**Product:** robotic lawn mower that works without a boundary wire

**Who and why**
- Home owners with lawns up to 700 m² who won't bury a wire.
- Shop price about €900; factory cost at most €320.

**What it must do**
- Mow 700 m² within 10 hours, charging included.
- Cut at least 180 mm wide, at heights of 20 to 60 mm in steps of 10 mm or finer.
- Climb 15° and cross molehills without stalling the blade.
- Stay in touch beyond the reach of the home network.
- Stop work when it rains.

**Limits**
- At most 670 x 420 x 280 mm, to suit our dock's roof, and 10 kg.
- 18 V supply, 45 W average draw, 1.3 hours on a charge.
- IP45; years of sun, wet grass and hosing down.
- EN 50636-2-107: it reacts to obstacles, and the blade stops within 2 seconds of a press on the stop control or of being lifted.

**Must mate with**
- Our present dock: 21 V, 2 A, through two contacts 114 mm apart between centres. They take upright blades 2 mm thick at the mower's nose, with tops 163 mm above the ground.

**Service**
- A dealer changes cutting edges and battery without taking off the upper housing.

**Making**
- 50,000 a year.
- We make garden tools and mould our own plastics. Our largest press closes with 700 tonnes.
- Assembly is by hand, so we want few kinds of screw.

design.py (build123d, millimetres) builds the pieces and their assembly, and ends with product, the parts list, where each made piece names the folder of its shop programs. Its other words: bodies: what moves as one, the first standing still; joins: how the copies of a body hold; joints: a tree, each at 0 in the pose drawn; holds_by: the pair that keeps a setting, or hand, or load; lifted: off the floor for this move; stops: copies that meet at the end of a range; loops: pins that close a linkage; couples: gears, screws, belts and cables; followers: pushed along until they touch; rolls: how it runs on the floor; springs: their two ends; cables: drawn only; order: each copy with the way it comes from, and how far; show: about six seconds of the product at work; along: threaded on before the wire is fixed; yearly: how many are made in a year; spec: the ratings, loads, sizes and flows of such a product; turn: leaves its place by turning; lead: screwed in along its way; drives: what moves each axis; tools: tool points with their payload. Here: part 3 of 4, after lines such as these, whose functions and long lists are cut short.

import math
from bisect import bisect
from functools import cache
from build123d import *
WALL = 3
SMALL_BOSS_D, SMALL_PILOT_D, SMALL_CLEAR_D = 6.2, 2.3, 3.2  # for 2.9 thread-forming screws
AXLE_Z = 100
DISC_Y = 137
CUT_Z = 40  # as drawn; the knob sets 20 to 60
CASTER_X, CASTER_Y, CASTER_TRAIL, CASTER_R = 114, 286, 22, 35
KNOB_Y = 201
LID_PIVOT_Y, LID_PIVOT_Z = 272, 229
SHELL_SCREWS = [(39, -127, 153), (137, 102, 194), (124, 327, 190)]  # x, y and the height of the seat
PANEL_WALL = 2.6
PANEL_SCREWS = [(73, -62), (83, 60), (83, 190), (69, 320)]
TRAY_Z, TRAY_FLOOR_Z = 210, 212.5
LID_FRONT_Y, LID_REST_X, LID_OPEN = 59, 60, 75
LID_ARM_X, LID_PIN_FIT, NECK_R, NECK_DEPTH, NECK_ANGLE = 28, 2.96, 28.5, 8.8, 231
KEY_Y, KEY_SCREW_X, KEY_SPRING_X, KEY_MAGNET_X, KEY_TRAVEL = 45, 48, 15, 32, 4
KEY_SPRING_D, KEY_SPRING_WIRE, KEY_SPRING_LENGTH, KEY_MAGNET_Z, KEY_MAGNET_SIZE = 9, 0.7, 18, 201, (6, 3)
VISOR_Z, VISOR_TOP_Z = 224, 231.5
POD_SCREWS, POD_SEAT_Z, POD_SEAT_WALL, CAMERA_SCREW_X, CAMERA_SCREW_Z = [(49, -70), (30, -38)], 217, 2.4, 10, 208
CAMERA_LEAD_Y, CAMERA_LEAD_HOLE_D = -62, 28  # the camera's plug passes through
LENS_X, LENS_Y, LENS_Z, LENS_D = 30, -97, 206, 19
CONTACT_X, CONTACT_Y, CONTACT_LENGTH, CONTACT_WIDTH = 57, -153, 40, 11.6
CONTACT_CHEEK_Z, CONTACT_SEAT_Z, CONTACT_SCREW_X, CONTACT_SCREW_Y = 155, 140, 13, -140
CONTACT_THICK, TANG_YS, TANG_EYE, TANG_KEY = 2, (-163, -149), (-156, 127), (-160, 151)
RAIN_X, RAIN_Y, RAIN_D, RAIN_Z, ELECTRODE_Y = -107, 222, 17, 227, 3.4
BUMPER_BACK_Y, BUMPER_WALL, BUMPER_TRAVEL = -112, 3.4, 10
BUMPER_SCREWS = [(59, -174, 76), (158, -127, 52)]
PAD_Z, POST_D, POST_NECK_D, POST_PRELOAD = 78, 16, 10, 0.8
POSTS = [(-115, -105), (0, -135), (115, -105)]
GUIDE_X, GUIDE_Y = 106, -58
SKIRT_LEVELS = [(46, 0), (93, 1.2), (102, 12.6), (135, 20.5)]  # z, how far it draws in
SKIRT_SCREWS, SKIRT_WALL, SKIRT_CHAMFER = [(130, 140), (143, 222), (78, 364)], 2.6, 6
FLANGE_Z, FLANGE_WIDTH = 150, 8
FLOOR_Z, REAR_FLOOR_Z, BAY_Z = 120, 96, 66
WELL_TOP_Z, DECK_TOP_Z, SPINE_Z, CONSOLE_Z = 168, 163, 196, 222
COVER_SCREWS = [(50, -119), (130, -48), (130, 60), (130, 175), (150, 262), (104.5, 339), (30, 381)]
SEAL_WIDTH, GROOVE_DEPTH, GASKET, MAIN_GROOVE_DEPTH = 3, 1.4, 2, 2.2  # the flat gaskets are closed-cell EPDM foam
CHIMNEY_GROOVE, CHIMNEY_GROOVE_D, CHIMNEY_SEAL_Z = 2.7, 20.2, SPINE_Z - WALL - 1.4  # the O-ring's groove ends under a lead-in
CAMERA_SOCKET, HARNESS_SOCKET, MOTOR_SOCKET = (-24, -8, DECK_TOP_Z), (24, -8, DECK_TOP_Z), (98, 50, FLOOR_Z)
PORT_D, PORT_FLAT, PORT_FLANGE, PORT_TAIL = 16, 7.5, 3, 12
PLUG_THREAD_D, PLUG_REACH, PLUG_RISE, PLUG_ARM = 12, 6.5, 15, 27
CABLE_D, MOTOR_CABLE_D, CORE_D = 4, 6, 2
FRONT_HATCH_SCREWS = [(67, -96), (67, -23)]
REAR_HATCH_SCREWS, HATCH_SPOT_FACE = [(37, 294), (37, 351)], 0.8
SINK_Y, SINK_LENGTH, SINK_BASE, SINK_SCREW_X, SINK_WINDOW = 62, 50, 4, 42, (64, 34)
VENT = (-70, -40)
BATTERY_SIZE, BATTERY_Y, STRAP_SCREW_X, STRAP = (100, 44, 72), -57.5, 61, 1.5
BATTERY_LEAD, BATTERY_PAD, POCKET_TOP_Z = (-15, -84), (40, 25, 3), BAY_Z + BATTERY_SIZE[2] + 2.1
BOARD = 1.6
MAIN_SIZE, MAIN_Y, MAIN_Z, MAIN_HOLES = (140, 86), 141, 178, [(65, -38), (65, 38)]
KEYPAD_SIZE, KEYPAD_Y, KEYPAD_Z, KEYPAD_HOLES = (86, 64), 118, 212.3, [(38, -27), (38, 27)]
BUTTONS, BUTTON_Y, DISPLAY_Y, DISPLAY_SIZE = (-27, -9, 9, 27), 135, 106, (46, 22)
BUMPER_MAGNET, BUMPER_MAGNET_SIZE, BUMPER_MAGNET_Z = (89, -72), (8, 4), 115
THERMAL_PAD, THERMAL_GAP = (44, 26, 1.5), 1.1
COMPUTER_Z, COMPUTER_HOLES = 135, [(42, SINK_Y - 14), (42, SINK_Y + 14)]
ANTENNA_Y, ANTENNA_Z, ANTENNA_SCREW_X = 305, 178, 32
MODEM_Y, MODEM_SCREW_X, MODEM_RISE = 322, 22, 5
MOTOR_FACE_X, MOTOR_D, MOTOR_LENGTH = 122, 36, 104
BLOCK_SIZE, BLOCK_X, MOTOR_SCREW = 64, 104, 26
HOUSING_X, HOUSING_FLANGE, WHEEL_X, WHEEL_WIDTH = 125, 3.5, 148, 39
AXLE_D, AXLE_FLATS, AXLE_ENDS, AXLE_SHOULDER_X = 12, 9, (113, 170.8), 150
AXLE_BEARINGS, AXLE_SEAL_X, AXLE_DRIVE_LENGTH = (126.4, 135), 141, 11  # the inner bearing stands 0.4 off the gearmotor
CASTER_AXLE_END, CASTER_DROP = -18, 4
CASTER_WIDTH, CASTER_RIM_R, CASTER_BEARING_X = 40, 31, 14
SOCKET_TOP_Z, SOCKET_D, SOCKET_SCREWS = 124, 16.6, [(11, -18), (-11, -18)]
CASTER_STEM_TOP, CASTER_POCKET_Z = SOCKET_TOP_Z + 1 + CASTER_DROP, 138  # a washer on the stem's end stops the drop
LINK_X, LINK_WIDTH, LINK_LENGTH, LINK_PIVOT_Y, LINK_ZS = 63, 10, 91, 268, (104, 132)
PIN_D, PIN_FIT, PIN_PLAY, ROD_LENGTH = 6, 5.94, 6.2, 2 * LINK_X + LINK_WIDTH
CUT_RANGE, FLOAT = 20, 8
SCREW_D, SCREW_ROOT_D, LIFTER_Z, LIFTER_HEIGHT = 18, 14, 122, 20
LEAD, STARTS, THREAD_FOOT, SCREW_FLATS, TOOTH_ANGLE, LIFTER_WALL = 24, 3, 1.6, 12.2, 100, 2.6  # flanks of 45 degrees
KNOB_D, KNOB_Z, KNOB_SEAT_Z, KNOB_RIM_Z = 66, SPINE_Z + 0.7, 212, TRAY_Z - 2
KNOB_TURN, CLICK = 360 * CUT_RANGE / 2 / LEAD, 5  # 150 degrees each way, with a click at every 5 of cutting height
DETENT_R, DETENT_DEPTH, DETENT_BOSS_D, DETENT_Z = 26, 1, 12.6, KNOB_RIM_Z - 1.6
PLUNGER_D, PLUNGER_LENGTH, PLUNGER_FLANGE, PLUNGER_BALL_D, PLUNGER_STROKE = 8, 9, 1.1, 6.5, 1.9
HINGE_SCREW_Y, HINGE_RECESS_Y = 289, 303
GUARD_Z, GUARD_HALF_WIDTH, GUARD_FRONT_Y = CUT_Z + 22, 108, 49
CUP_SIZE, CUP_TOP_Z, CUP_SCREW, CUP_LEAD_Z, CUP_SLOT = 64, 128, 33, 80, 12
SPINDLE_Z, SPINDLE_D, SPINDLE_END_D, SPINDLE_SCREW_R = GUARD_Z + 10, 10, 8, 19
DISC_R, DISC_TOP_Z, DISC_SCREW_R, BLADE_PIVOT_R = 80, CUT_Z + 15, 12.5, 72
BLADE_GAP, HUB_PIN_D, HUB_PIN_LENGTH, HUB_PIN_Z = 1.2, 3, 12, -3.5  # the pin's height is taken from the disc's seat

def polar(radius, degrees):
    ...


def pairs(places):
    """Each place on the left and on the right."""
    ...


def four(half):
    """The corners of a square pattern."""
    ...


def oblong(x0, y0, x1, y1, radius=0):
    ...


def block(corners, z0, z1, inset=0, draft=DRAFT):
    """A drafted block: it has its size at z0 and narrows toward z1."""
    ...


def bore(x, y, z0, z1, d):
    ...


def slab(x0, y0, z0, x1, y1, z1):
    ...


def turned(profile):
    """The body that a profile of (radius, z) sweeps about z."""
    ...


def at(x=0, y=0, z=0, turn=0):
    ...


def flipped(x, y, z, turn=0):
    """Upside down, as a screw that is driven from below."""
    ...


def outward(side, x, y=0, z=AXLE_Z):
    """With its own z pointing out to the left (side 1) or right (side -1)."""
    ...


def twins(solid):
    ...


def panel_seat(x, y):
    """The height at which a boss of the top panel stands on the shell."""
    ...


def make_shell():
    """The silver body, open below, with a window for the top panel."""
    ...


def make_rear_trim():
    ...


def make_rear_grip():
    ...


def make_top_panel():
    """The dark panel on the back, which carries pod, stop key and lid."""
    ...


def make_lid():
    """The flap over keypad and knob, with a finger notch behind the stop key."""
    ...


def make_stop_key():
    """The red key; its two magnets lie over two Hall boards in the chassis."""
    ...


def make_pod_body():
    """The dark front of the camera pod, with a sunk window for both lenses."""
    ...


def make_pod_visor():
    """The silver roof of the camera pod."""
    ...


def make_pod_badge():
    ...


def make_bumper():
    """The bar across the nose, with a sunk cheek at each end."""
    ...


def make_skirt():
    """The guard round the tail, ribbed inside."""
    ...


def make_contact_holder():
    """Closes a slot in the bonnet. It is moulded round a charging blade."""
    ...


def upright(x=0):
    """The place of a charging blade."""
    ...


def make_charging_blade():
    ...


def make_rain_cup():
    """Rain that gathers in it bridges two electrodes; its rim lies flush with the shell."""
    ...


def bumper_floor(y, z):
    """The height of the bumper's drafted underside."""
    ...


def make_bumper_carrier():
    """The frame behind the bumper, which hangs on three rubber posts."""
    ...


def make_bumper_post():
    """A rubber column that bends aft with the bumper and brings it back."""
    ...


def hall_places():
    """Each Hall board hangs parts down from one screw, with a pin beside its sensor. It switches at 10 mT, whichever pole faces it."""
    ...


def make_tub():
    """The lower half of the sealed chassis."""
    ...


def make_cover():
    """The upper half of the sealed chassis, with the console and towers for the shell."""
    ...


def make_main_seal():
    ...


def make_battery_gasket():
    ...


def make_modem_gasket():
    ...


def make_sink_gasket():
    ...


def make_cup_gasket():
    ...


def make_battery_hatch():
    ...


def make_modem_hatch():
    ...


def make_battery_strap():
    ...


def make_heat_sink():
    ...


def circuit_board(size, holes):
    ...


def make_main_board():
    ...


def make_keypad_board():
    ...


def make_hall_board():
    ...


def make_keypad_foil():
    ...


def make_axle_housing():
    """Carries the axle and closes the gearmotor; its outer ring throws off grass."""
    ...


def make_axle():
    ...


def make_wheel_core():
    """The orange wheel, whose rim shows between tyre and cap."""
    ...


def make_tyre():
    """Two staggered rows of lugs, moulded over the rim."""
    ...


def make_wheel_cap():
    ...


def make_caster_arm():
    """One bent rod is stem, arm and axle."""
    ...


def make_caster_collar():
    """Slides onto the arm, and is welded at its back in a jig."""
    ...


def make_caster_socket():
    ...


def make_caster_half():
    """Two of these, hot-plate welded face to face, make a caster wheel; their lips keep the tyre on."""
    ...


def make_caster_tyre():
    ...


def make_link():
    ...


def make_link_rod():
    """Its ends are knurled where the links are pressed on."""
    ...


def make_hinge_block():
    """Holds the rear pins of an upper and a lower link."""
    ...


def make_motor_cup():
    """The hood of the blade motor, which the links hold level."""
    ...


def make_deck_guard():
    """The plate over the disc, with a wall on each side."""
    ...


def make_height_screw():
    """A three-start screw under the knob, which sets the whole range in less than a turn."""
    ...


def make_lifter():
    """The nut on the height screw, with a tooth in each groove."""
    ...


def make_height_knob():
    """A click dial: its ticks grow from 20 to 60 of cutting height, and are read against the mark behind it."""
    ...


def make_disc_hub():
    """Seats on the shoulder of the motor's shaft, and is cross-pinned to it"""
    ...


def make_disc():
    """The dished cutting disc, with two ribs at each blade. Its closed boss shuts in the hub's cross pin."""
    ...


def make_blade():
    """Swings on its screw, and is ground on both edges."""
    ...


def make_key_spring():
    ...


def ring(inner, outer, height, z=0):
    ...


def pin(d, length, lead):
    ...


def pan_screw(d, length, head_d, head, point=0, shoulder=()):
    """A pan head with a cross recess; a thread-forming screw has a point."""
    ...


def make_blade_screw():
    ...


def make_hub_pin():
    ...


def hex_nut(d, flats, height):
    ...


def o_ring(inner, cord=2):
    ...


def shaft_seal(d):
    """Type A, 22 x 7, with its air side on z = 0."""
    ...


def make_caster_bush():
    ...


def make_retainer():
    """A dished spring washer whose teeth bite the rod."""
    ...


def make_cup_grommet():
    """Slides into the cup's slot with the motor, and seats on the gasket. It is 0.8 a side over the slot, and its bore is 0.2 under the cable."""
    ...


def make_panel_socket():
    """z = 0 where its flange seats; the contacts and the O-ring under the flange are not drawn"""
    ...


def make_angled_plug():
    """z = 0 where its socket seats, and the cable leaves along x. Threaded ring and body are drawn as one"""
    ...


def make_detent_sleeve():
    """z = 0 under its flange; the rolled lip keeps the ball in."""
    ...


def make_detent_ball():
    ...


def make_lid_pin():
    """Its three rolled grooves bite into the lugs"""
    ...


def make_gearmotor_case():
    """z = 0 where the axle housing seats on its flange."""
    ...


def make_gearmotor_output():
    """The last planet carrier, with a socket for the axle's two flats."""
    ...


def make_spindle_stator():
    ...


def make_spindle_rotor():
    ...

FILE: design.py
def make_battery():
    with BuildPart() as pack:
        Box(*BATTERY_SIZE, align=(Align.CENTER, Align.CENTER, Align.MIN))
        fillet(pack.edges().filter_by(Axis.X), 6)
        add(slab(8, -BATTERY_SIZE[1] / 2 - 8, 7, 26, 0, 19))  # the socket for its lead, which a finger reaches from the hatch
    return pack.part


def module(size, holes, *parts):
    """A bought board with its shields and blocks."""
    with BuildPart() as unit:
        add([circuit_board(size, holes), *parts])
    return unit.part


def make_computer():
    spreader = slab(-22, -13, FLOOR_Z + THERMAL_GAP - COMPUTER_Z, 22, 13, 0)
    return module((94, 42), [(x, y - SINK_Y) for x, y in pairs(COMPUTER_HOLES)], spreader, slab(-30, -16, BOARD, 2, 16, 5),
        slab(8, -12, BOARD, 30, 12, 5))


def pad(size):
    with BuildPart() as part:
        Box(*size, align=(Align.CENTER, Align.CENTER, Align.MIN))
    return part.part


def make_antenna():
    return module((76, 62), pairs([(ANTENNA_SCREW_X, 0)]), slab(-22, -22, BOARD, 22, 22, 7.6), slab(-17, -17, 7.6, 17, 17, 12),
        slab(-14, -14, -3, 14, 14, 0))


def make_modem():
    return module((52, 36), pairs([(MODEM_SCREW_X, 0)]), slab(-15, -15, BOARD, 15, 15, 4.4))


def make_camera():
    """Two lens barrels on one bar; z = 0 where the bar seats on the pod, the lenses look along z."""
    barrel = turned([(0, -2), (LENS_D / 2, -2), (LENS_D / 2, 10.4), (LENS_D / 2 - 1, 11), (6.6, 11), (6, 9), (0, 9)])
    with BuildPart() as camera:
        add([block(oblong(-42, -4.5, 42, 12, 2), 0, -2.5, draft=0), *twins(at(LENS_X) * barrel), *twins(slab(19, -4.5, -8, 41, 12, -2))])
        add(twins(bore(CAMERA_SCREW_X, CAMERA_SCREW_Z - LENS_Z, -3, 1, SMALL_CLEAR_D)), mode=Mode.SUBTRACT)
    return camera.part


def make_lens():
    with BuildPart() as lens:
        with BuildSketch(Plane.XZ):
            with BuildLine():
                Polyline((0, 2.6), (0, 0), (5.9, 0), (5.9, 0.8))
                RadiusArc((5.9, 0.8), (0, 2.6), -10.6)
            make_face()
        revolve(axis=Axis.Z)
    return lens.part


def make_vent():
    """A hollow plug whose slit shank catches under the wall."""
    with BuildPart() as vent:
        add(turned([(0, 4.5), (7.4, 4.5), (8.5, 3.4), (8.5, 0), (5.95, 0), (5.95, -WALL), (6.4, -WALL), (5.4, -WALL - 3), (4.9, -WALL - 3),
            (4.9, 2), (0, 2)]))
        add([slab(-7, -0.8, -7, 7, 0.8, -0.5), slab(-0.8, -7, -7, 0.8, 7, -0.5)], mode=Mode.SUBTRACT)
    return vent.part


# ---------------------------------------------------------------- where the copies stand

SIDES = (1, -1)
LINK_FRONT_Y, LINK_MIDDLE_Y = LINK_PIVOT_Y - LINK_LENGTH, LINK_PIVOT_Y - LINK_LENGTH / 2
CASTERS = pairs([(CASTER_X, CASTER_Y)])
CASTER_AXLE_Y = CASTER_Y + CASTER_TRAIL
BLADE_ANGLES = (-90, 30, 150)
BLADE_PIVOTS = [(x, DISC_Y + y) for x, y in (polar(BLADE_PIVOT_R, angle) for angle in BLADE_ANGLES)]
CAMERA_Y = LENS_Y + 10
WHEEL_SEAT_X = AXLE_ENDS[1] + 0.2 + WALL
DETENT_Y, BALL_TOP_Z = KNOB_Y + DETENT_R, KNOB_RIM_Z + DETENT_DEPTH


def along_x(x, y, z, way=1):
    return Location((x, y, z), (0, 90 * way, 0))


def facing_ahead(x, y, z):
    return Location((x, y, z), (90, 0, 0))


def on_spindle(radius, count, start):
    return [(x, DISC_Y + y) for x, y in (polar(radius, start + 360 * k / count) for k in range(count))]


if __name__ == "__main__":
    screw, long_screw, small_screw = pan_screw(3.5, 13, 6.6, 2.9, 2.8), pan_screw(3.5, 16, 6.6, 2.9, 2.8), pan_screw(2.9, 9.5,
        5.5, 2.4, 2.3)
    m3_screw, m4_screw, m5_screw = pan_screw(3, 10, 5.6, 2.4), pan_screw(4, 8, 8, 3.1), pan_screw(5, 12, 9.5, 3.7)
    washer, wheel_washer, retainer, collar = ring(3.7, 11, 0.8), ring(5.3, 15, 1), make_retainer(), make_caster_collar()
    key_magnet, lift_magnet, magnet_washer = pin(*KEY_MAGNET_SIZE, 0.2), ring(4, 10, 3), ring(3.2, 7, 0.5)
    panel_socket, panel_nut, plug = make_panel_socket(), hex_nut(PORT_D, 19, 3), make_angled_plug()
    axle_inner, axle_outer, caster_inner, caster_outer = ring(12, 15.8, 6), ring(15.9, 24, 6), ring(8, 10.6, 5), ring(10.7, 16, 5)
    case, output, housing, axle, axle_seal = make_gearmotor_case(), make_gearmotor_output(), make_axle_housing(), make_axle(), shaft_seal(AXLE_D)
    motor_ring, housing_ring, core, tyre, cap = o_ring(MOTOR_D), o_ring(30), make_wheel_core(), make_tyre(), make_wheel_cap()
    socket, bush, arm, half, caster_tyre = make_caster_socket(), make_caster_bush(), make_caster_arm(), make_caster_half(), make_caster_tyre()
    link, rod, hinge_block, link_pin, lid_pin = make_link(), make_link_rod(), make_hinge_block(), pin(PIN_D, 18, 0.6), make_lid_pin()
    blade, blade_screw, insert, post, hall_board = make_blade(), make_blade_screw(), ring(4, 5, 8,
        -8), make_bumper_post(), make_hall_board()
    holder, contact, lens, nut, spring = make_contact_holder(), make_charging_blade(), make_lens(), hex_nut(3, 5.5, 2.4), make_key_spring()
    bumper_magnet = pin(*BUMPER_MAGNET_SIZE, 0.2)
    assembly = Compound(children=[
        at() * make_tub(),  # Tub-1
        at() * make_cover(),  # Cover-1
        at(z=FLANGE_Z - MAIN_GROOVE_DEPTH) * make_main_seal(),  # Main seal-1
        *[at(x, y, FLANGE_Z + WALL) * screw for x, y in pairs(COVER_SCREWS)],  # Cover screw
        at(*CAMERA_SOCKET) * panel_socket,  # Camera socket-1
        at(*HARNESS_SOCKET) * panel_socket,  # Harness socket-1
        flipped(*MOTOR_SOCKET) * panel_socket,  # Motor socket-1
        *[place * flipped(0, 0, -WALL) * panel_nut for place in (at(*CAMERA_SOCKET), at(*HARNESS_SOCKET), flipped(*MOTOR_SOCKET))],  # Socket nut
        at(*CAMERA_SOCKET, 180) * plug,  # Camera plug-1
        at(*HARNESS_SOCKET) * plug,  # Harness plug-1
        flipped(*MOTOR_SOCKET, 90) * plug,  # Motor plug-1
        at(*VENT, DECK_TOP_Z) * make_vent(),  # Vent-1
        at(0, BATTERY_Y, BAY_Z) * make_battery(),  # Battery-1
        at(0, BATTERY_Y, BAY_Z + BATTERY_SIZE[2]) * pad(BATTERY_PAD),  # Battery pad-1
        at(0, BATTERY_Y, BAY_Z - STRAP) * make_battery_strap(),  # Battery strap-1
        *[flipped(x, y, BAY_Z - STRAP) * screw for x, y in pairs([(STRAP_SCREW_X, BATTERY_Y)])],  # Strap screw
        at(z=BAY_Z) * make_battery_hatch(),  # Battery hatch-1
        at(z=BAY_Z - GROOVE_DEPTH) * make_battery_gasket(),  # Battery gasket-1
        at(z=REAR_FLOOR_Z) * make_modem_hatch(),  # Modem hatch-1
        at(z=REAR_FLOOR_Z - GROOVE_DEPTH) * make_modem_gasket(),  # Modem gasket-1
        *[flipped(x, y, z - WALL + HATCH_SPOT_FACE) * screw for spots, z in ((FRONT_HATCH_SCREWS, BAY_Z), (REAR_HATCH_SCREWS, REAR_FLOOR_Z)) for x, y in pairs(spots)],  # Hatch screw
        at(0, MODEM_Y, REAR_FLOOR_Z + MODEM_RISE) * make_modem(),  # Modem-1
        *[at(x, y, REAR_FLOOR_Z + MODEM_RISE + BOARD) * small_screw for x, y in pairs([(MODEM_SCREW_X, MODEM_Y)])],  # Modem screw
        at(0, SINK_Y, FLOOR_Z) * make_heat_sink(),  # Heat sink-1
        at(z=FLOOR_Z + GROOVE_DEPTH - GASKET) * make_sink_gasket(),  # Sink gasket-1
        *[flipped(x, y, FLOOR_Z - SINK_BASE) * screw for x, y in pairs([(SINK_SCREW_X, SINK_Y)])],  # Sink screw
        at(0, SINK_Y, FLOOR_Z) * pad(THERMAL_PAD),  # Thermal pad-1
        at(0, SINK_Y, COMPUTER_Z) * make_computer(),  # Vision computer-1
        *[at(x, y, COMPUTER_Z + BOARD) * small_screw for x, y in pairs(COMPUTER_HOLES)],  # Computer screw
        at(0, MAIN_Y, MAIN_Z) * make_main_board(),  # Main board-1
        *[at(x, MAIN_Y + y, MAIN_Z + BOARD) * small_screw for x, y in pairs(MAIN_HOLES)],  # Board screw
        *[flipped(*spot) * hall_board for spot in hall_places()],  # Hall board
        *[(at(x, y, z) if y < 0 else flipped(x, y, z - BOARD)) * small_screw for x, y, z, _ in hall_places()],  # Hall screw
        at(0, KEYPAD_Y, KEYPAD_Z - BOARD) * make_keypad_board(),  # Keypad board-1
        *[flipped(x, KEYPAD_Y + y, KEYPAD_Z - BOARD) * small_screw for x, y in pairs(KEYPAD_HOLES)],  # Keypad screw
        at(0, DISPLAY_Y, KEYPAD_Z) * pad((*DISPLAY_SIZE, CONSOLE_Z - WALL - KEYPAD_Z - 0.2)),  # Display-1
        at(0, KEYPAD_Y, CONSOLE_Z) * make_keypad_foil(),  # Keypad foil-1
        at(0, ANTENNA_Y, ANTENNA_Z - BOARD) * make_antenna(),  # Antenna-1
        *[flipped(x, y, ANTENNA_Z - BOARD) * small_screw for x, y in pairs([(ANTENNA_SCREW_X, ANTENNA_Y)])],  # Antenna screw
        *[outward(side, HOUSING_X) * case for side in SIDES],  # Gearmotor case
        *[outward(side, HOUSING_X) * output for side in SIDES],  # Gearmotor output
        *[outward(side, MOTOR_FACE_X - 0.75) * motor_ring for side in SIDES],  # Motor O-ring
        *[outward(side, HOUSING_X + 0.75) * housing_ring for side in SIDES],  # Housing O-ring
        *[outward(side, HOUSING_X) * housing for side in SIDES],  # Axle housing
        *[outward(side, HOUSING_X + HOUSING_FLANGE, y, AXLE_Z + z) * long_screw for side in SIDES for y, z in four(MOTOR_SCREW)],  # Motor screw
        *[outward(side, x) * axle_outer for side in SIDES for x in AXLE_BEARINGS],  # Axle outer ring
        *[outward(side, x) * axle_inner for side in SIDES for x in AXLE_BEARINGS],  # Axle inner ring
        *[along_x(side * WHEEL_X, 0, AXLE_Z, -side) * axle_seal for side in SIDES],  # Axle seal
        *[outward(side, AXLE_ENDS[0]) * axle for side in SIDES],  # Axle
        *[outward(side, WHEEL_X) * core for side in SIDES],  # Wheel core
        *[outward(side, WHEEL_X) * tyre for side in SIDES],  # Tyre
        *[outward(side, WHEEL_X) * cap for side in SIDES],  # Wheel cap
        *[outward(side, WHEEL_SEAT_X) * wheel_washer for side in SIDES],  # Wheel washer
        *[outward(side, WHEEL_SEAT_X + 1) * m5_screw for side in SIDES],  # Wheel screw
        *[at(x, y) * socket for x, y in CASTERS],  # Caster socket
        *[flipped(x + dx, y + dy, REAR_FLOOR_Z - WALL) * screw for x, y in CASTERS for dx, dy in SOCKET_SCREWS],  # Socket screw
        *[place * bush for x, y in CASTERS for place in (flipped(x, y, REAR_FLOOR_Z - WALL), at(x, y, SOCKET_TOP_Z))],  # Caster bush
        *[at(x, y) * arm for x, y in CASTERS],  # Caster arm
        *[place * collar for x, y in CASTERS for place in (at(x, y, REAR_FLOOR_Z - WALL - 4), along_x(x + CASTER_BEARING_X + 3, CASTER_AXLE_Y, CASTER_R, -1))],  # Caster collar
        *[along_x(x - CASTER_BEARING_X, CASTER_AXLE_Y, CASTER_R, -1) * retainer for x, _ in CASTERS],  # Retainer
        *[at(x, y, CASTER_STEM_TOP) * washer for x, y in CASTERS],  # Stem washer
        *[at(x, y, CASTER_STEM_TOP + 0.8) * lift_magnet for x, y in CASTERS],  # Lift magnet
        *[at(x, y, CASTER_STEM_TOP + 3.8) * magnet_washer for x, y in CASTERS],  # Magnet washer
        *[at(x, y, CASTER_STEM_TOP + 4.3) * m3_screw for x, y in CASTERS],  # Stem screw
        *[along_x(x + way * (CASTER_BEARING_X - 5), CASTER_AXLE_Y, CASTER_R, way) * caster_inner for x, _ in CASTERS for way in SIDES],  # Caster inner ring
        *[along_x(x + way * (CASTER_BEARING_X - 5), CASTER_AXLE_Y, CASTER_R, way) * caster_outer for x, _ in CASTERS for way in SIDES],  # Caster outer ring
        *[along_x(x, CASTER_AXLE_Y, CASTER_R, way) * half for x, _ in CASTERS for way in SIDES],  # Caster half
        *[along_x(x, CASTER_AXLE_Y, CASTER_R) * caster_tyre for x, _ in CASTERS],  # Caster tyre
        *[at(side * LINK_X, LINK_PIVOT_Y) * hinge_block for side in SIDES],  # Hinge block
        *[flipped(side * LINK_X, HINGE_SCREW_Y, REAR_FLOOR_Z - WALL) * screw for side in SIDES],  # Hinge screw
        *[outward(side, LINK_X - 9, LINK_PIVOT_Y, z) * link_pin for z in LINK_ZS for side in SIDES],  # Link pin
        *[at(side * LINK_X, LINK_PIVOT_Y, z) * link for z in LINK_ZS for side in SIDES],  # Link
        *[along_x(0, y, z) * rod for y, z in ((LINK_FRONT_Y, LINK_ZS[0]), (LINK_FRONT_Y, LINK_ZS[1]), (LINK_MIDDLE_Y, LINK_ZS[1]))],  # Link rod
        at(0, KNOB_Y) * make_height_screw(),  # Height screw-1
        at(0, KNOB_Y) * make_lifter(),  # Lifter-1
        at(0, KNOB_Y) * make_height_knob(),  # Height knob-1
        at(0, KNOB_Y, SPINE_Z) * ring(12.5, 17, KNOB_Z - SPINE_Z),  # Wave washer-1
        at(0, KNOB_Y, CHIMNEY_SEAL_Z - CHIMNEY_GROOVE / 2) * o_ring(17),  # Chimney O-ring-1
        at(0, KNOB_Y, KNOB_SEAT_Z + 2.5) * screw,  # Knob screw-1
        at(0, DETENT_Y, DETENT_Z) * make_detent_sleeve(),  # Detent sleeve-1
        at(0, DETENT_Y, BALL_TOP_Z - PLUNGER_BALL_D / 2) * make_detent_ball(),  # Detent ball-1
        at(0, DISC_Y) * make_motor_cup(),  # Motor cup-1
        at(0, DISC_Y) * make_cup_grommet(),  # Cup grommet-1
        at(0, DISC_Y) * make_deck_guard(),  # Deck guard-1
        at(0, DISC_Y, GUARD_Z + WALL - GROOVE_DEPTH) * make_cup_gasket(),  # Cup gasket-1
        *[flipped(x, DISC_Y + y, GUARD_Z) * screw for x, y in four(CUP_SCREW)],  # Guard screw
        at(0, DISC_Y, SPINDLE_Z) * make_spindle_stator(),  # Blade motor stator-1
        at(0, DISC_Y, SPINDLE_Z) * make_spindle_rotor(),  # Blade motor rotor-1
        *[flipped(x, y, SPINDLE_Z - WALL) * m4_screw for x, y in on_spindle(SPINDLE_SCREW_R, 4, 45)],  # Spindle screw
        at(0, DISC_Y, GUARD_Z + 1.5) * shaft_seal(SPINDLE_D),  # Spindle seal-1
        at(0, DISC_Y, DISC_TOP_Z) * make_disc_hub(),  # Disc hub-1
        along_x(0, DISC_Y, DISC_TOP_Z + HUB_PIN_Z) * make_hub_pin(),  # Hub pin-1
        at(0, DISC_Y) * make_disc(),  # Disc-1
        *[flipped(x, y, DISC_TOP_Z - WALL) * m4_screw for x, y in on_spindle(DISC_SCREW_R, 3, 90)],  # Disc screw
        *[flipped(x, y, CUT_Z + BLADE_GAP) * insert for x, y in BLADE_PIVOTS],  # Blade insert
        *[flipped(x, y, CUT_Z) * blade_screw for x, y in BLADE_PIVOTS],  # Blade screw
        *[at(x, y, CUT_Z, angle) * blade for (x, y), angle in zip(BLADE_PIVOTS, BLADE_ANGLES)],  # Blade
        at() * make_bumper(),  # Bumper-1
        at() * make_bumper_carrier(),  # Bumper carrier-1
        *[flipped(x, y, bumper_floor(y, z) - 0.02) * screw for x, y, z in pairs(BUMPER_SCREWS)],  # Bumper screw
        *[at(x, y, BUMPER_MAGNET_Z) * bumper_magnet for x, y in pairs([BUMPER_MAGNET])],  # Bumper magnet
        *[at(x, y) * post for x, y in POSTS],  # Bumper post
        *[flipped(x, y, PAD_Z - 0.3) * washer for x, y in pairs([(GUIDE_X, GUIDE_Y)])],  # Guide washer
        *[flipped(x, y, PAD_Z - 1.1) * screw for x, y in pairs([(GUIDE_X, GUIDE_Y)])],  # Guide screw
        at() * make_skirt(),  # Skirt-1
        *[flipped(x, y, SKIRT_LEVELS[-1][0] - SKIRT_WALL) * screw for x, y in pairs(SKIRT_SCREWS)],  # Skirt screw
        at() * make_shell(),  # Shell-1
        *[flipped(x, y, z - WALL) * screw for x, y, z in pairs(SHELL_SCREWS)],  # Shell screw
        at() * make_rear_trim(),  # Rear trim-1
        at() * make_rear_grip(),  # Rear grip-1
        *[at(side * CONTACT_X) * holder for side in SIDES],  # Contact holder
        *[upright(side * CONTACT_X) * contact for side in SIDES],  # Charging blade
        *[flipped(side * CONTACT_X + way * CONTACT_SCREW_X, CONTACT_SCREW_Y, CONTACT_SEAT_Z - 2.5) * small_screw for side in SIDES for way in SIDES],  # Contact screw
        at(RAIN_X, RAIN_Y, RAIN_Z) * make_rain_cup(),  # Rain cup-1
        *[at(RAIN_X, RAIN_Y + way * ELECTRODE_Y, RAIN_Z + 3) * m3_screw for way in SIDES],  # Rain electrode
        *[flipped(RAIN_X, RAIN_Y + way * ELECTRODE_Y, RAIN_Z) * nut for way in SIDES],  # Electrode nut
        at() * make_top_panel(),  # Top panel-1

        *[flipped(x, y, panel_seat(x, y) - PANEL_WALL) * screw for x, y in pairs(PANEL_SCREWS)],  # Panel screw
        at() * make_lid(),  # Lid-1
        *[outward(side, LID_ARM_X + 5.5, LID_PIVOT_Y, LID_PIVOT_Z) * lid_pin for side in SIDES],  # Lid pin
        at() * make_stop_key(),  # Stop key-1
        *[at(side * KEY_SPRING_X, KEY_Y, TRAY_FLOOR_Z) * spring for side in SIDES],  # Key spring
        *[at(side * KEY_MAGNET_X, KEY_Y, KEY_MAGNET_Z) * key_magnet for side in SIDES],  # Key magnet
        *[flipped(side * KEY_SCREW_X, KEY_Y, TRAY_Z) * washer for side in SIDES],  # Key washer
        *[flipped(side * KEY_SCREW_X, KEY_Y, TRAY_Z - 0.8) * screw for side in SIDES],  # Key screw
        at() * make_pod_body(),  # Pod body-1
        at() * make_pod_visor(),  # Pod visor-1
        at(z=VISOR_TOP_Z - 1.5) * make_pod_badge(),  # Pod badge-1
        *[flipped(x, y, POD_SEAT_Z - POD_SEAT_WALL) * small_screw for x, y in pairs(POD_SCREWS)],  # Pod screw
        facing_ahead(0, CAMERA_Y, LENS_Z) * make_camera(),  # Camera-1
        *[facing_ahead(side * LENS_X, CAMERA_Y - 9, LENS_Z) * lens for side in SIDES],  # Lens
        *[Location((side * CAMERA_SCREW_X, CAMERA_Y + 2.5, CAMERA_SCREW_Z), (-90, 0, 0)) * small_screw for side in SIDES],  # Camera screw
    ])


# ---------------------------------------------------------------- the product

UP, DOWN, LEFT, RIGHT, AHEAD, AFT = [0, 0, 1], [0, 0, -1], [1, 0, 0], [-1, 0, 0], [0, -1, 0], [0, 1, 0]
SILVER, DARK, BLACK = "#b4b2b4 paint", "#3b393a plastic", "#232324 plastic"
PLUG_Z, BOARD_FRONT_Y, BOARD_REAR_Y = MAIN_Z + 5, MAIN_Y - MAIN_SIZE[1] / 2, MAIN_Y + MAIN_SIZE[1] / 2
BALL_OUT = DETENT_Z + PLUNGER_FLANGE + PLUNGER_STROKE - BALL_TOP_Z  # how far the ball is pressed in, in a notch
DECK_RANGE = [-math.degrees(math.asin(CUT_RANGE / LINK_LENGTH)), math.degrees(math.asin((CUT_RANGE + FLOAT) / LINK_LENGTH))]
STEM_STACK = ("Stem washer", "Lift magnet", "Magnet washer", "Stem screw")
GEARMOTOR = "brushless planetary gear motor 36 mm, 18 V 20 W, 100:1, 2.5 N m, with Hall sensors and hollow output"
PLUNGER = "press-in ball plunger 8 x 9 with flange, stainless steel, stroke 1.9, 8 to 18 N"
CONNECTORS = {"Camera": "M12 A, 8 pins, 30 V, 2 A", "Harness": "M12 A, 4 pins, 250 V, 4 A", "Motor": "M12 Y, 4 pins of 6 A and 4 of 0.5 A, 30 V"}
BLADE_MOTOR = "brushless motor 50 mm, 18 V 50 W, 2800 rpm, 0.17 N m, with Hall sensors, two ball bearings and a stepped, cross-drilled shaft"


def thread(male, d, pitch, z0, z1):
    return {"male": male, "d": d, "pitch": pitch, "from": [0, 0, z0], "to": [0, 0, z1]}


def made(material, finish, *names, **more):
    return {name: {"folder": name.lower().replace(" ", "_"), "material": material, "finish": finish, **more} for name in names}


def bought(what, *names, **more):
    return {name: {"bought": what, **more} for name in names}


def copies(name, *numbers):
    """The copies with these numbers."""
    return [f"{name}-{number}" for number in numbers]


def every(name, count):
    return copies(name, *range(1, count + 1))


def put(names, way=None, travel=40):
    return {"put": [names] if isinstance(names, str) else names, **({"from": way, "travel": travel} if way else {})}


def group(name, *steps):
    return {"group": name, "steps": list(steps)}


def hinge(name, on, moves, place, axis, **more):
    return {"name": name, "type": "hinge", "on": on, "moves": moves, "at": list(place), "axis": axis, **more}


def slide(name, place, axis, low, high, **more):
    return {"name": name, "type": "slide", "on": "frame", "moves": name, "at": list(place), "axis": axis, "range": [low, high], **more}


def lead(d, *points):
    """A cable through points of the frame, or of the body that a point names last."""
    return {"d": d, "finish": "black rubber",
        "through": [[body[0] if body else "frame", list(place), list(way)] for place, way, *body in points]}


def to_side_plug(side, y):
    """Up beside the deck well to a plug at the side of the main board."""
    return ((side * 84.5, y, 169), UP), ((side * MAIN_SIZE[0] / 2, y, PLUG_Z), (-side, 0, 0))


def plug_end(socket, way, rise=1):
    """Where the cable leaves the angled plug on a socket that faces up (1) or down (-1)."""
    return tuple(Vector(socket) + Vector(way) * PLUG_ARM + Vector(0, 0, rise * (PORT_FLANGE + PLUG_RISE)))


def socket_tail(socket, rise=1):
    """Where the cores leave a socket, inside the chassis."""
    return (*socket[:2], socket[2] - rise * PORT_TAIL), (0, 0, -rise)


def harness(k):
    """One of the four cores of the shell's harness, round its service loop into the plug."""
    (x, y, z), (out, up) = plug_end(HARNESS_SOCKET, LEFT), four(CORE_D / 2 + 0.1)[k]
    return ((92 + out, -48, 171 + up), AFT), ((x + 14, y + out, z + up), RIGHT), ((x, y + out, z + up), RIGHT)


def drive_steps(n, out, back):
    bearing = lambda k: copies("Axle outer ring", k) + copies("Axle inner ring", k)
    return [
        put(f"Motor O-ring-{n}", out), put([f"Gearmotor case-{n}", f"Gearmotor output-{n}"], out, 130),
        group(f"axle unit {n}", put(f"Axle housing-{n}"), put(bearing(2 * n), back), put(f"Axle-{n}", back, 70),
            put(bearing(2 * n - 1), back), put(f"Axle seal-{n}", out), put(f"Housing O-ring-{n}", back)),
        put(f"@axle unit {n}", out), put(copies("Motor screw", *range(4 * n - 3, 4 * n + 1)), out)]


def wheel_steps(n, out):
    return [
        # the tyre is injected round the core in its own mould
        group(f"wheel {n}", put(f"Wheel core-{n}"), {"put": [f"Tyre-{n}"], "in_place": "poured"}), put(f"@wheel {n}", out, 60),
        put(f"Wheel washer-{n}", out), put(f"Wheel screw-{n}", out), put(f"Wheel cap-{n}", out)]


def caster_steps(n):
    a, b = 2 * n - 1, 2 * n
    bearing = lambda k: copies("Caster outer ring", k) + copies("Caster inner ring", k)
    return [
        group(f"caster wheel {n}", put(f"Caster half-{a}"), put(f"Caster tyre-{n}", RIGHT, 50), put(f"Caster half-{b}", RIGHT),
            put(bearing(a), LEFT), put(bearing(b), RIGHT)),
        group(f"caster socket {n}", put(f"Caster socket-{n}"), put(f"Caster bush-{a}", DOWN), put(f"Caster bush-{b}", UP)),
        group(f"caster {n}", put(f"Caster arm-{n}"), put(f"Caster collar-{a}", UP, 50), put(f"Caster collar-{b}", RIGHT),
            put(f"@caster socket {n}", UP, 50), *(put(f"{name}-{n}", UP) for name in STEM_STACK),
            put(f"@caster wheel {n}", RIGHT, 45), put(f"Retainer-{n}", RIGHT)),
        put(f"@caster {n}", DOWN, 110), put(copies("Socket screw", a, b), DOWN)]


product = {
    "name": "Wire-free robot lawn mower",
    "yearly": 50000,
    "pieces": {
        **made("ASA", SILVER, "Shell", "Pod visor"),
        **made("ASA", DARK, "Top panel", "Pod badge", "Rear trim", "Rear grip", "Wheel cap", "Contact holder", "Rain cup", "Height knob"),
        **made("ASA", BLACK, "Pod body"),
        **made("ASA", "#d8262c plastic", "Stop key"),
        **made("PC", "#58565a plastic", "Lid"),
        **made("PP", DARK, "Bumper", "Skirt", "Caster half"),
        **made("PP-GF30", "#e8793a plastic", "Wheel core"),
        **made("PP-GF30", BLACK, "Tub", "Battery hatch", "Modem hatch", "Deck guard", "Motor cup"),
        **made("PC-ABS", BLACK, "Cover"),
        **made("PA6-GF30", BLACK, "Caster socket", "Hinge block", "Link", "Lifter", "Disc", "Bumper carrier"),
        **made("acetal (POM)", "white plastic", "Height screw"),
        **made("rubber EPDM", "black rubber", "Caster tyre", "Bumper post"),
        **made("foam", "black rubber", "Battery gasket", "Modem gasket", "Sink gasket", "Cup gasket"),
        **made("TPE", "black rubber", "Tyre"),
        **made("silicone", "grey rubber", "Main seal"),
        **made("PC", "clear", "Keypad foil"),
        **made("aluminium A380", "aluminium", "Axle housing"),
        **made("stainless steel 304", "stainless steel", "Caster arm", "Caster collar", "Link rod", "Charging blade", "Key spring"),
        **made("stainless steel 420", "stainless steel", "Blade", "Axle"),
        **made("galvanised steel DX51D", "zinc steel", "Battery strap"),
        **made("aluminium 6063-T6", "aluminium", "Heat sink"),
        **made("aluminium 6061-T6", "aluminium", "Disc hub"),
        **made("FR4", "green", "Main board", "Keypad board", "Hall board"),
        **bought("TAPPING 3.5x13",
            *(f"{job} screw" for job in ("Cover", "Strap", "Hatch", "Sink", "Socket", "Hinge", "Knob", "Guard", "Bumper", "Guide", "Skirt",
                "Shell", "Panel", "Key"))),
        **bought("TAPPING 2.9x9.5",
            *(f"{job} screw" for job in ("Modem", "Computer", "Board", "Hall", "Keypad", "Antenna", "Contact", "Pod", "Camera"))),
        **bought("TAPPING 3.5x16", "Motor screw"),
        **bought("ISO7045 M3x10, thread lock", "Rain electrode", "Stem screw", material="stainless steel 304"),
        **bought("ISO4032 M3", "Electrode nut", material="stainless steel 304"),
        # the O-ring under the head is not drawn
        **bought("sealing pan head screw M4x8 with a captive O-ring, thread lock", "Spindle screw", "Disc screw", material="stainless steel 304",
            finish="stainless steel", grams=1.7,
                 threads=[{"male": True, "d": 4, "pitch": 0.7, "from": [0, 0, 0], "to": [0, 0, -8]}]),
        **bought("ISO7045 M5x12, thread lock", "Wheel screw"),
        **bought("NYLON M3", "Magnet washer"),
        **bought("slotted spring pin ISO 8752 3 x 12, heavy duty, 6.32 kN", "Hub pin", material="spring steel", finish="oiled spring steel",
            grams=0.39, flexible=True),
        **bought(PLUNGER, "Detent sleeve", material="stainless steel 303", finish="stainless steel", grams=1.5),
        **bought(PLUNGER, "Detent ball", material="stainless steel 420", finish="stainless steel", grams=1.1),
        **bought("INSERT M4x8", "Blade insert"),
        **bought("ISO2338 6x18", "Link pin", material="stainless steel 304"),
        **bought("grooved pin 3 x 12, round head, stainless steel, ISO 8746", "Lid pin", material="stainless steel 304",
            finish="stainless steel", grams=0.84),
        **bought("wave spring washer 12.5 x 17 x 0.2, three waves, 20 N at 0.7, drawn flat", "Wave washer",
            material="stainless spring steel 301", finish="stainless steel", grams=0.2),
        **bought("MAGNET 6x3", "Key magnet"),
        **bought("ring magnet 10 x 4 x 3, magnetised along, neodymium", "Lift magnet", material="neodymium magnet", finish="nickel", grams=1.48),
        **bought("MAGNET 8x4", "Bumper magnet"),
        **bought("sealed ball bearing 6901-2RS, 12 x 24 x 6", "Axle inner ring", "Axle outer ring", material="bearing steel 100Cr6",
            finish="steel", grams=5.5),
        **bought("sealed ball bearing 688-2RS, 8 x 16 x 5", "Caster inner ring", "Caster outer ring", material="bearing steel 100Cr6",
            finish="steel", grams=2),
        **bought("ORING 36x2", "Motor O-ring"),
        **bought("ORING 30x2", "Housing O-ring"),
        **bought("ORING 17x2", "Chimney O-ring"),
        **bought("large or penny washer ISO7093 M3.5, 11 x 0.8, zinc steel", "Guide washer", "Key washer", material="mild steel",
            finish="zinc steel", grams=0.5),
        **bought("large or penny washer ISO7093 M3.5, 11 x 0.8, stainless steel", "Stem washer", material="stainless steel 304",
            finish="stainless steel", grams=0.5),
        **bought("large or penny washer ISO7093 M5, 15 x 1, zinc steel", "Wheel washer", material="mild steel",
            finish="zinc steel", grams=1.2),
        **bought("mower blade shoulder screw M4, shoulder 6 x 1.2, thread lock", "Blade screw", material="stainless steel 304",
            finish="stainless steel", grams=2.4,
                 threads=[{"male": True, "d": 4, "pitch": 0.7, "from": [0, 0, -BLADE_GAP], "to": [0, 0, -8]}]),
        **bought("rotary shaft seal 12 x 22 x 7, type A, nbr", "Axle seal", material="rubber", finish="black rubber", grams=4.1),
        **bought("rotary shaft seal 10 x 22 x 7, type A, nbr", "Spindle seal", material="rubber", finish="black rubber", grams=4.4),
        **bought("flanged plain bush 8 x 10 x 7.5, flange 15, plastic", "Caster bush", material="filled pa6 with solid lubricant",
            finish="dark grey plastic", grams=0.45),
        **bought("push-on retaining washer for an 8 mm shaft", "Retainer", material="spring steel", finish="zinc steel", grams=0.3),
        **bought("slide-in sealing grommet, slit, 12 mm slot, 3 mm panel, for one 6 mm cable", "Cup grommet", material="rubber EPDM",
            finish="black rubber", grams=3.2),
        **{f"{job} socket": {"bought": f"sealed circular connector {kind}, panel, front mount, IP67, with its O-ring", "material": "pa66",
            "finish": "black plastic", "grams": 6,
            "threads": [thread(True, PORT_D, 1.5, -PORT_TAIL, 0), thread(False, PLUG_THREAD_D, 1, PORT_FLANGE - PLUG_REACH - 1.5, PORT_FLANGE)]}
            for job, kind in CONNECTORS.items()},
        **{f"{job} plug": {"bought": f"moulded circular cable plug {kind}, angled, IP67", "material": "TPU", "finish": "black plastic",
            "grams": 11, "threads": [thread(True, PLUG_THREAD_D, 1, PORT_FLANGE - PLUG_REACH, PORT_FLANGE)]} for job, kind in CONNECTORS.items()},
        **bought("lock nut M16 x 1.5, 19 across flats", "Socket nut", material="brass, nickel plated", finish="nickel", grams=2.8,
            threads=[thread(False, PORT_D, 1.5, 0, 3)]),
        **bought("self-adhesive foam pad 40 x 25 x 3", "Battery pad", material="foam", finish="black rubber", grams=0.5),
        **bought("snap-in membrane vent plug for a 12 mm hole, 3 mm panel", "Vent", material="PA6", finish="grey plastic", grams=1),
        **bought("self-adhesive thermal pad 44 x 26 x 1.5, 3 W/mK", "Thermal pad", material="silicone", finish="grey rubber", grams=4.5),
        **bought(GEARMOTOR, "Gearmotor case", material="steel", finish="steel", grams=570),
        **bought(GEARMOTOR, "Gearmotor output", material="steel", finish="steel", grams=20),
        **bought(BLADE_MOTOR, "Blade motor stator", material="steel", finish="aluminium", grams=290,
                 threads=[{"male": False, "d": 4, "pitch": 0.7, "from": [x, y - DISC_Y, 0], "to": [x, y - DISC_Y, 7]}
                     for x, y in on_spindle(SPINDLE_SCREW_R, 4, 45)]),
        **bought(BLADE_MOTOR, "Blade motor rotor", material="steel", finish="steel", grams=150),
        **bought("lithium-ion battery 18 V 4 Ah, 5S2P, with protection board, thermistor and socket", "Battery",
            material="lithium-ion cells", finish="blue plastic", grams=560),
        **bought("vision computer module 5 V 4 W with RTK receiver, Wi-Fi, Bluetooth and heat spreader", "Vision computer", material="FR4",
            finish="green plastic", grams=75),
        **bought("active dual-band RTK patch antenna 3.3 V on its ground plane", "Antenna", material="ceramic",
            finish="#c9b48a plastic", grams=80),
        **bought("4G modem module 5 V 2 W", "Modem", material="FR4", finish="green plastic", grams=14),
        **bought("LCD module 46 x 22, 3.3 V, I2C", "Display", material="glass", finish="#39463f plastic", grams=9),
        **bought("sealed stereo camera module IP67, 60 mm baseline, 5 V 1 W", "Camera", material="aluminium", finish=BLACK, grams=38),
        **bought("glass front lens 11.8 mm", "Lens", material="glass", finish="#4a5a9c plastic", grams=0.5),
    },
    "bodies": {
        "frame": ["Tub-1"],
        **{f"{side} wheel": [*(f"{name}-{n}"
            for name in ("Gearmotor output", "Axle", "Wheel core", "Tyre", "Wheel cap", "Wheel washer", "Wheel screw")),
            *copies("Axle inner ring", 2 * n - 1, 2 * n)]
           for n, side in ((1, "left"), (2, "right"))},
        **{f"{side} caster": [*(f"{name}-{n}" for name in ("Caster arm", "Retainer", *STEM_STACK)),
            *(copy for name in ("Caster collar", "Caster inner ring") for copy in copies(name, 2 * n - 1, 2 * n))]
           for n, side in ((1, "left"), (2, "right"))},
        **{f"{side} caster wheel": [f"Caster tyre-{n}", *copies("Caster half", 2 * n - 1, 2 * n),
            *copies("Caster outer ring", 2 * n - 1, 2 * n)] for n, side in ((1, "left"), (2, "right"))},
        "knob": ["Height screw-1", "Height knob-1", "Knob screw-1"],
        "detent": ["Detent ball-1"],
        "lifter": ["Lifter-1"],
        "lower links": ["Link-1", "Link-2", "Link rod-1"],
        "upper links": ["Link-3", "Link-4", "Link rod-2", "Link rod-3"],
        "deck": ["Motor cup-1", "Deck guard-1", "Cup gasket-1", "Cup grommet-1", "Blade motor stator-1", "Spindle seal-1",
            *every("Guard screw", 4), *every("Spindle screw", 4)],
        "disc": ["Blade motor rotor-1", "Disc hub-1", "Hub pin-1", "Disc-1", *every("Disc screw", 3), *every("Blade insert", 3),
            *every("Blade screw", 3)],
        **{f"blade {n}": [f"Blade-{n}"] for n in (1, 2, 3)},
        "bumper": ["Bumper-1", "Bumper carrier-1", *every("Bumper screw", 4), *every("Bumper magnet", 2)],
        "lid": ["Lid-1"],
        "stop key": ["Stop key-1", *every("Key magnet", 2), *every("Key washer", 2), *every("Key screw", 2)],
    },
    # Foil and pads are self-adhesive, the lenses come bonded into the camera, the caster tyres are stretched on,
    # and the blade inserts are set hot
    # Link pins and caster bearings are also shut in by the tub's pockets and by collar and retainer.
    "joins": [
        *([f"{a}-1", f"{b}-1", "glue"] for a, b in (
            ("Rear trim", "Shell"), ("Rear grip", "Shell"), ("Rain cup", "Shell"), ("Pod body", "Pod visor"), ("Pod badge", "Pod visor"),
            ("Keypad foil", "Cover"), ("Thermal pad", "Heat sink"),
            ("Battery pad", "Battery"))),
        ["Display-1", "Keypad board-1", "solder"], ["Spindle seal-1", "Deck guard-1", "press"], ["Vent-1", "Cover-1", "snap"],
        ["Detent sleeve-1", "Cover-1", "press"], ["Hub pin-1", "Disc hub-1", "press"], ["Hub pin-1", "Blade motor rotor-1", "press"],
        *(join for n in (1, 2) for join in (
            [f"Axle seal-{n}", f"Axle housing-{n}", "press"], [f"Tyre-{n}", f"Wheel core-{n}", "overmould"],
            [f"Wheel cap-{n}", f"Wheel core-{n}", "snap"],
            [f"Caster half-{2 * n - 1}", f"Caster half-{2 * n}", "weld"], [f"Retainer-{n}", f"Caster arm-{n}", "press"],
            [f"Bumper magnet-{n}", "Bumper carrier-1", "glue"],
            [f"Key magnet-{n}", "Stop key-1", "glue"], [f"Lens-{n}", "Camera-1", "glue"], [f"Lid pin-{n}", "Top panel-1", "press"],
            [f"Contact holder-{n}", f"Charging blade-{n}", "overmould"],
            [f"Link-{n}", "Link rod-1", "press"], [f"Link-{n + 2}", "Link rod-2", "press"], [f"Link-{n + 2}", "Link rod-3", "press"],
            [f"Link pin-{n}", f"Hinge block-{n}", "press"], [f"Link pin-{n + 2}", f"Hinge block-{n}", "press"])),
        *(join for n, k in ((1, 1), (1, 2), (2, 3), (2, 4)) for join in (
            [f"Axle outer ring-{k}", f"Axle housing-{n}", "press"], [f"Axle inner ring-{k}", f"Axle-{n}", "press"],
            [f"Caster bush-{k}", f"Caster socket-{n}", "press"],
            [f"Caster collar-{k}", f"Caster arm-{n}", "weld"],
            [f"Caster outer ring-{k}", f"Caster half-{k}", "press"],
            [f"Caster tyre-{n}", f"Caster half-{k}", "press"])),
        *([f"Blade insert-{n}", "Disc-1", "press"] for n in (1, 2, 3)),
        *([f"Bumper post-{n}", "Tub-1", "snap"] for n in (1, 2, 3)),
    ],
    "joints": [
        *(joint for side, (x, y) in zip(("left", "right"), CASTERS) for joint in (
            hinge(f"{side} wheel", "frame", f"{side} wheel", (math.copysign(AXLE_BEARINGS[1], x), 0, AXLE_Z), LEFT),
            # the caster drops when the mower is lifted; its swivel has no end
            {"name": f"{side} caster", "type": "turn-slide", "on": "frame", "moves": f"{side} caster",
                "at": [x, y, REAR_FLOOR_Z], "axis": UP,
             "range": {"slide": [-CASTER_DROP, 0], "turn": [-180, 180]}, "lifted": True, "holds_by": "load"},
            hinge(f"{side} caster wheel", f"{side} caster", f"{side} caster wheel", (x, CASTER_AXLE_Y, CASTER_R), LEFT))),
        hinge("knob", "frame", "knob", (0, KNOB_Y, SPINE_Z), UP, range=[-KNOB_TURN, KNOB_TURN],
            holds_by=["Detent ball-1", "Height knob-1"]),
        slide("detent", (0, DETENT_Y, DETENT_Z), DOWN, -BALL_OUT, PLUNGER_STROKE - BALL_OUT),
        slide("lifter", (0, KNOB_Y, LIFTER_Z), UP, -CUT_RANGE / 2, CUT_RANGE / 2),
        hinge("deck lift", "frame", "upper links", (0, LINK_PIVOT_Y, LINK_ZS[1]), RIGHT, range=DECK_RANGE),
        hinge("lower links", "frame", "lower links", (0, LINK_PIVOT_Y, LINK_ZS[0]), RIGHT),
        hinge("deck level", "upper links", "deck", (0, LINK_FRONT_Y, LINK_ZS[1]), RIGHT),
        hinge("disc", "deck", "disc", (0, DISC_Y, SPINDLE_Z), UP),
        *(hinge(f"blade {n}", "disc", f"blade {n}", (x, y, CUT_Z), UP) for n, (x, y) in enumerate(BLADE_PIVOTS, 1)),
        slide("bumper", (0, GUIDE_Y, PAD_Z), AFT, 0, BUMPER_TRAVEL),
        # the lid falls shut by its weight
        hinge("lid", "frame", "lid", (0, LID_PIVOT_Y, LID_PIVOT_Z), RIGHT, range=[0, LID_OPEN], holds_by="hand"),
        slide("stop key", (0, KEY_Y, TRAY_Z), DOWN, 0, KEY_TRAVEL),
    ],
    "loops": [{"between": ["lower links", "deck"], "at": [0, LINK_FRONT_Y, LINK_ZS[0]], "axis": RIGHT}],
    "couples": [{"follows": "lifter", "drive": "knob", "ratio": -LEAD / 360, "starts": STARTS, "between": ["Lifter-1", "Height screw-1"]}],
    "followers": [{"joint": "deck lift", "between": ["Link rod-3", "Lifter-1"], "toward": -1},
        {"joint": "detent", "between": ["Detent ball-1", "Height knob-1"], "toward": -1}],
    "stops": [
        *({"joint": "knob", "at": end, "between": ["Height knob-1", "Cover-1"]} for end in (-KNOB_TURN, KNOB_TURN)),
        {"joint": "deck lift", "at": DECK_RANGE[1], "between": ["Motor cup-1", "Tub-1"]},
        *({"joint": "bumper", "at": end, "between": ["Bumper carrier-1", "Tub-1"]} for end in (0, BUMPER_TRAVEL)),
        *({"joint": "lid", "at": end, "between": ["Lid-1", "Top panel-1"]} for end in (0, LID_OPEN)),
        {"joint": "stop key", "at": 0, "between": ["Key washer-1", "Top panel-1"]},
        {"joint": "stop key", "at": KEY_TRAVEL, "between": ["Stop key-1", "Top panel-1"]},
    ],
    "springs": [
        *({"copy": f"Key spring-{n}", "from": ["frame", [x, KEY_Y, TRAY_FLOOR_Z]],
            "to": ["stop key", [x, KEY_Y, TRAY_FLOOR_Z + KEY_SPRING_LENGTH]]} for n, x in ((1, KEY_SPRING_X), (2, -KEY_SPRING_X))),
        *({"copy": f"Bumper post-{n}", "from": ["frame", [x, y, FLANGE_Z - 2]], "to": ["bumper", [x, y, PAD_Z + WALL / 2]]}
            for n, (x, y) in enumerate(POSTS, 1)),
    ],
    "rolls": {"along": AHEAD,
        "wheels": [["left wheel", "Tyre-1"], ["right wheel", "Tyre-2"], ["left caster wheel", "Caster tyre-1"],
            ["right caster wheel", "Caster tyre-2"]]},
    "drives": [
        *({"joint": f"{side} wheel", "by": [f"Gearmotor case-{n}", f"Gearmotor output-{n}"], "rated": 2.5, "peak": 5, "speed": 230}
            for n, side in ((1, "left"), (2, "right"))),
        {"joint": "disc", "by": ["Blade motor stator-1", "Blade motor rotor-1"], "rated": 0.17, "peak": 0.27, "speed": 2800 * 6},
    ],
    "tools": [{"on": "Disc-1", "at": [0, DISC_Y, CUT_Z + 4], "payload_kg": 0}],
    # Rails. 18 V, 10 A fuse: battery to main board, where the main switch feeds all the rest. The power key turns it on, and the
    # controller holds it on or lets it drop; when it is off, bridges and computer have no supply.
    # 21 V, 2 A: charging blades to the charge switch and its diode, and through another diode to the step-down, so that the controller
    # wakes on the dock even when the battery has cut off.
    # 5 V, 3 A step-down: motor sensors, and the vision computer, which feeds and reads camera, antenna and modem.
    # 3.3 V, 0.8 A: controller, stop latch, Hall boards, keypad.
    # Each wheel motor (1.3 A, limited to 2.7) and the blade motor (3.1 A, limited to 5.2) has a three-phase bridge of 8 A peak, with
    # an enable for each phase, a current limit and a fault line to the controller, and one lead with phases and sensors.
    # Either Hall board of the stop key, or a broken lead to it, clears a latch that only the start key sets again. Until then, whatever the
    # controller does, the wheels' bridges short their motors, and the blade's bridge lets go while a switch that is on at rest puts
    # a 1.8 ohm resistor across its motor (6.4 A at first): the disc stops within two seconds, and the wheels stay braked.
    # The blade alone is braked in the same way while both casters hang.
    # The Hall boards, the rain electrodes and the keypad also go to inputs of the controller.
    # The leads of cover and shell have service loops, which lie folded when these are in place.
    # A lead with several cores is drawn as one, and the keypad's flat cable by its thickness. The keyed plugs on the boards,
    # and the ring terminals on charging blades and rain electrodes, are not drawn
    "cables": [
        lead(4, ((8, BATTERY_LEAD[1], BAY_Z + 13), RIGHT), ((*BATTERY_LEAD, 104), UP), ((*BATTERY_LEAD, POCKET_TOP_Z + 1), UP),
            ((-10, -66, 155), (1, 4, 0)), ((0, -8, 153), AFT), ((-22, 84, PLUG_Z), AFT), ((-24, BOARD_FRONT_Y, PLUG_Z), AFT)),
        *(lead(3.5, ((s * (MOTOR_FACE_X - MOTOR_LENGTH), 0, AXLE_Z + 6), (-s, 0, 0)), ((s * 6, 0, AXLE_Z + 20), UP),
            ((s * 46, 20, 144), (s, 1, 0)), ((s * 85, 92, 148), AFT), *to_side_plug(s, 124)) for s in SIDES),
        lead(MOTOR_CABLE_D, ((25, DISC_Y, CUP_LEAD_Z), LEFT, "deck"), ((42, DISC_Y, CUP_LEAD_Z), LEFT, "deck"),
            ((72, DISC_Y, CUP_LEAD_Z + 4), (9, -2, 3), "deck"), ((99, 110, 98), (1, -9, 3)), (plug_end(MOTOR_SOCKET, AFT, -1), AHEAD)),
        lead(4.4, socket_tail(MOTOR_SOCKET, -1), ((97, 70, 150), AFT), ((92, 134, 152), AFT), *to_side_plug(1, 153)),
        lead(CABLE_D, ((0, CAMERA_Y + 2.5, 215), AFT), ((0, CAMERA_LEAD_Y, 199), DOWN), ((-18, -76, 173), (-4, -3, -1)), ((-54, -86, 170), RIGHT),
            ((-92, -46, 171), AFT), ((-66, -8, 181), LEFT), (plug_end(CAMERA_SOCKET, RIGHT), LEFT)),
        lead(3, socket_tail(CAMERA_SOCKET), ((-42, -8, 133), RIGHT), ((-66, 10, 131), AFT), ((-44, 30, 133), LEFT), ((-22, 31, 137), LEFT),
            ((-8, SINK_Y - 16, COMPUTER_Z + 4), AFT)),
        lead(CORE_D, ((CONTACT_X + 1, *TANG_EYE), LEFT), ((82, -132, 134), AFT), ((80, -121, 150), UP), ((76, -96, 168), AFT), *harness(0)),
        lead(CORE_D, ((-CONTACT_X - 1, *TANG_EYE), RIGHT), ((-82, -132, 134), AFT), ((-80, -121, 150), UP), ((-66, -100, 167), (2, 1, 0)),
            ((44, -92, 170), LEFT), *harness(1)),
        *(lead(CORE_D, ((RAIN_X, RAIN_Y + s * ELECTRODE_Y, RAIN_Z - 7), DOWN), ((-104, 190, 199 - 1.5 * s), AHEAD),
            ((-100, 20, 186 - 1.5 * s), AHEAD), ((-56, -28, 178 - 1.5 * s), LEFT), ((62, -78, 172 - 1.5 * s), LEFT), *harness(k))
          for k, s in ((2, -1), (3, 1))),
        lead(CABLE_D, socket_tail(HARNESS_SOCKET), ((24, 12, 134), AFT), ((-20, 46, 152), (-2, 2, 1)), ((-40, 86, PLUG_Z), AFT),
            ((-40, BOARD_FRONT_Y + 3, PLUG_Z), AFT)),
        *(lead(3, ((s * BUMPER_MAGNET[0], -44, 127.5), AFT), ((s * 80, 20, 140), AFT), ((s * 54, 84, PLUG_Z - 2), AFT),
            ((s * 53, BOARD_FRONT_Y, PLUG_Z), AFT)) for s in SIDES),
        *(lead(3, ((s * CASTER_X, 254, 142.2), AHEAD), ((s * 95, 228, 150), (-s, -1, 0)), ((s * 84.5, 214, 170), UP),
            ((s * 66, 232, PLUG_Z), (-s, 0, 0)), ((s * 50, 212, PLUG_Z), AHEAD), ((s * 50, BOARD_REAR_Y, PLUG_Z), AHEAD)) for s in SIDES),
        *(lead(3, ((s * KEY_MAGNET_X, 77, 187), AFT), ((s * 46, 90, 187), (s, 0, 0)), ((s * 74, 62, 180), AHEAD), ((s * 56, 34, 170), (-s, 0, 0)),
            ((x, 66, 172), AFT), ((x, BOARD_FRONT_Y, PLUG_Z), AFT)) for s, x in ((1, 38), (-1, 26))),
        lead(1.2, ((0, KEYPAD_Y + 4, KEYPAD_Z - 8), DOWN), ((14, 148, 189), AFT), ((26, 190, 190.5), AFT), ((26, 236, 190.5), AFT),
            ((26, 241, 186), DOWN), ((26, 236, 181.5), AHEAD), ((26, BOARD_REAR_Y, 182), AHEAD)),
        lead(2.5, ((-47, SINK_Y + 6, COMPUTER_Z + 1), RIGHT), ((-94, 110, 140), AFT), *to_side_plug(-1, 165)),
        lead(1.8, ((-14, ANTENNA_Y - 10, 175), RIGHT), ((-84, 268, 155), (-1, -1, 0)), ((-103, 200, 134), AHEAD), ((-103, 90, 132), AHEAD),
            ((-47, SINK_Y - 6, COMPUTER_Z + 1), LEFT)),
        lead(2.5, ((0, MODEM_Y - 12, REAR_FLOOR_Z + 9.4), UP), ((24, 296, 150), (1, -1, 0)), ((84, 266, 154), (1, -1, 0)),
            ((108, 200, 134), AHEAD), ((106, 108, 134), AHEAD), ((47, SINK_Y - 6, COMPUTER_Z + 1), RIGHT)),
    ],
    "order": [
        put("Tub-1"), put("Motor socket-1", DOWN), put("Socket nut-3", UP), *drive_steps(1, LEFT, RIGHT), *drive_steps(2, RIGHT, LEFT),
        put("Sink gasket-1", DOWN), put("Heat sink-1", DOWN), put(every("Sink screw", 2), DOWN), put("Thermal pad-1", UP, 60),
        put("Vision computer-1", UP, 60), put(every("Computer screw", 4), UP),
        put(every("Hall board", 2), UP), put(every("Hall screw", 2), UP), put("Main board-1", UP), put(every("Board screw", 4), UP),
        group("keypad", put("Keypad board-1"), put("Display-1", UP)),
        group("cover", put("Cover-1"), put(["Camera socket-1", "Harness socket-1"], UP), put(every("Socket nut", 2), DOWN),
            put(["Detent sleeve-1", "Detent ball-1"], UP), put("Vent-1", UP), put("@keypad", DOWN, 80),
            put(every("Keypad screw", 4), DOWN), put("Keypad foil-1", UP),
              put(["Antenna-1", *copies("Hall board", 3, 4, 5, 6)], DOWN, 50),
              put(every("Antenna screw", 2) + copies("Hall screw", 3, 4, 5, 6), DOWN)),
        # the cover's leads are plugged while it is held 90 above the tub
        put(["Main seal-1", "Chimney O-ring-1"], UP, 60), put("@cover", UP, 90), put(every("Cover screw", 14), UP),
        group("linkage", put("Motor cup-1"), put(every("Link rod", 2), LEFT, 140),
            put(copies("Link", 1, 3), LEFT), put("Link rod-3", RIGHT), put(copies("Link", 2, 4), RIGHT),
              put(every("Hinge block", 2), AFT), put(copies("Link pin", 1, 3), LEFT), put(copies("Link pin", 2, 4), RIGHT)),
        put("@linkage", DOWN, 90), put(every("Hinge screw", 2), DOWN),
        group("height screw", put("Height screw-1"),
            {"put": ["Lifter-1"], "from": UP, "travel": 95, "lead": LEAD, "at": [0, KNOB_Y, LIFTER_Z]}),
        put("@height screw", DOWN, 160), put("Wave washer-1", UP), put("Height knob-1", UP), put("Knob screw-1", UP),
        group("camera", put("Camera-1"), put(every("Lens", 2), AHEAD)),
        group("pod", put("Pod body-1"), put("@camera", AFT), put(every("Camera screw", 2), AFT), put("Pod visor-1", UP, 50),
            put("Pod badge-1", UP)),
        group("key", put("Stop key-1"), put(every("Key magnet", 2), DOWN)),
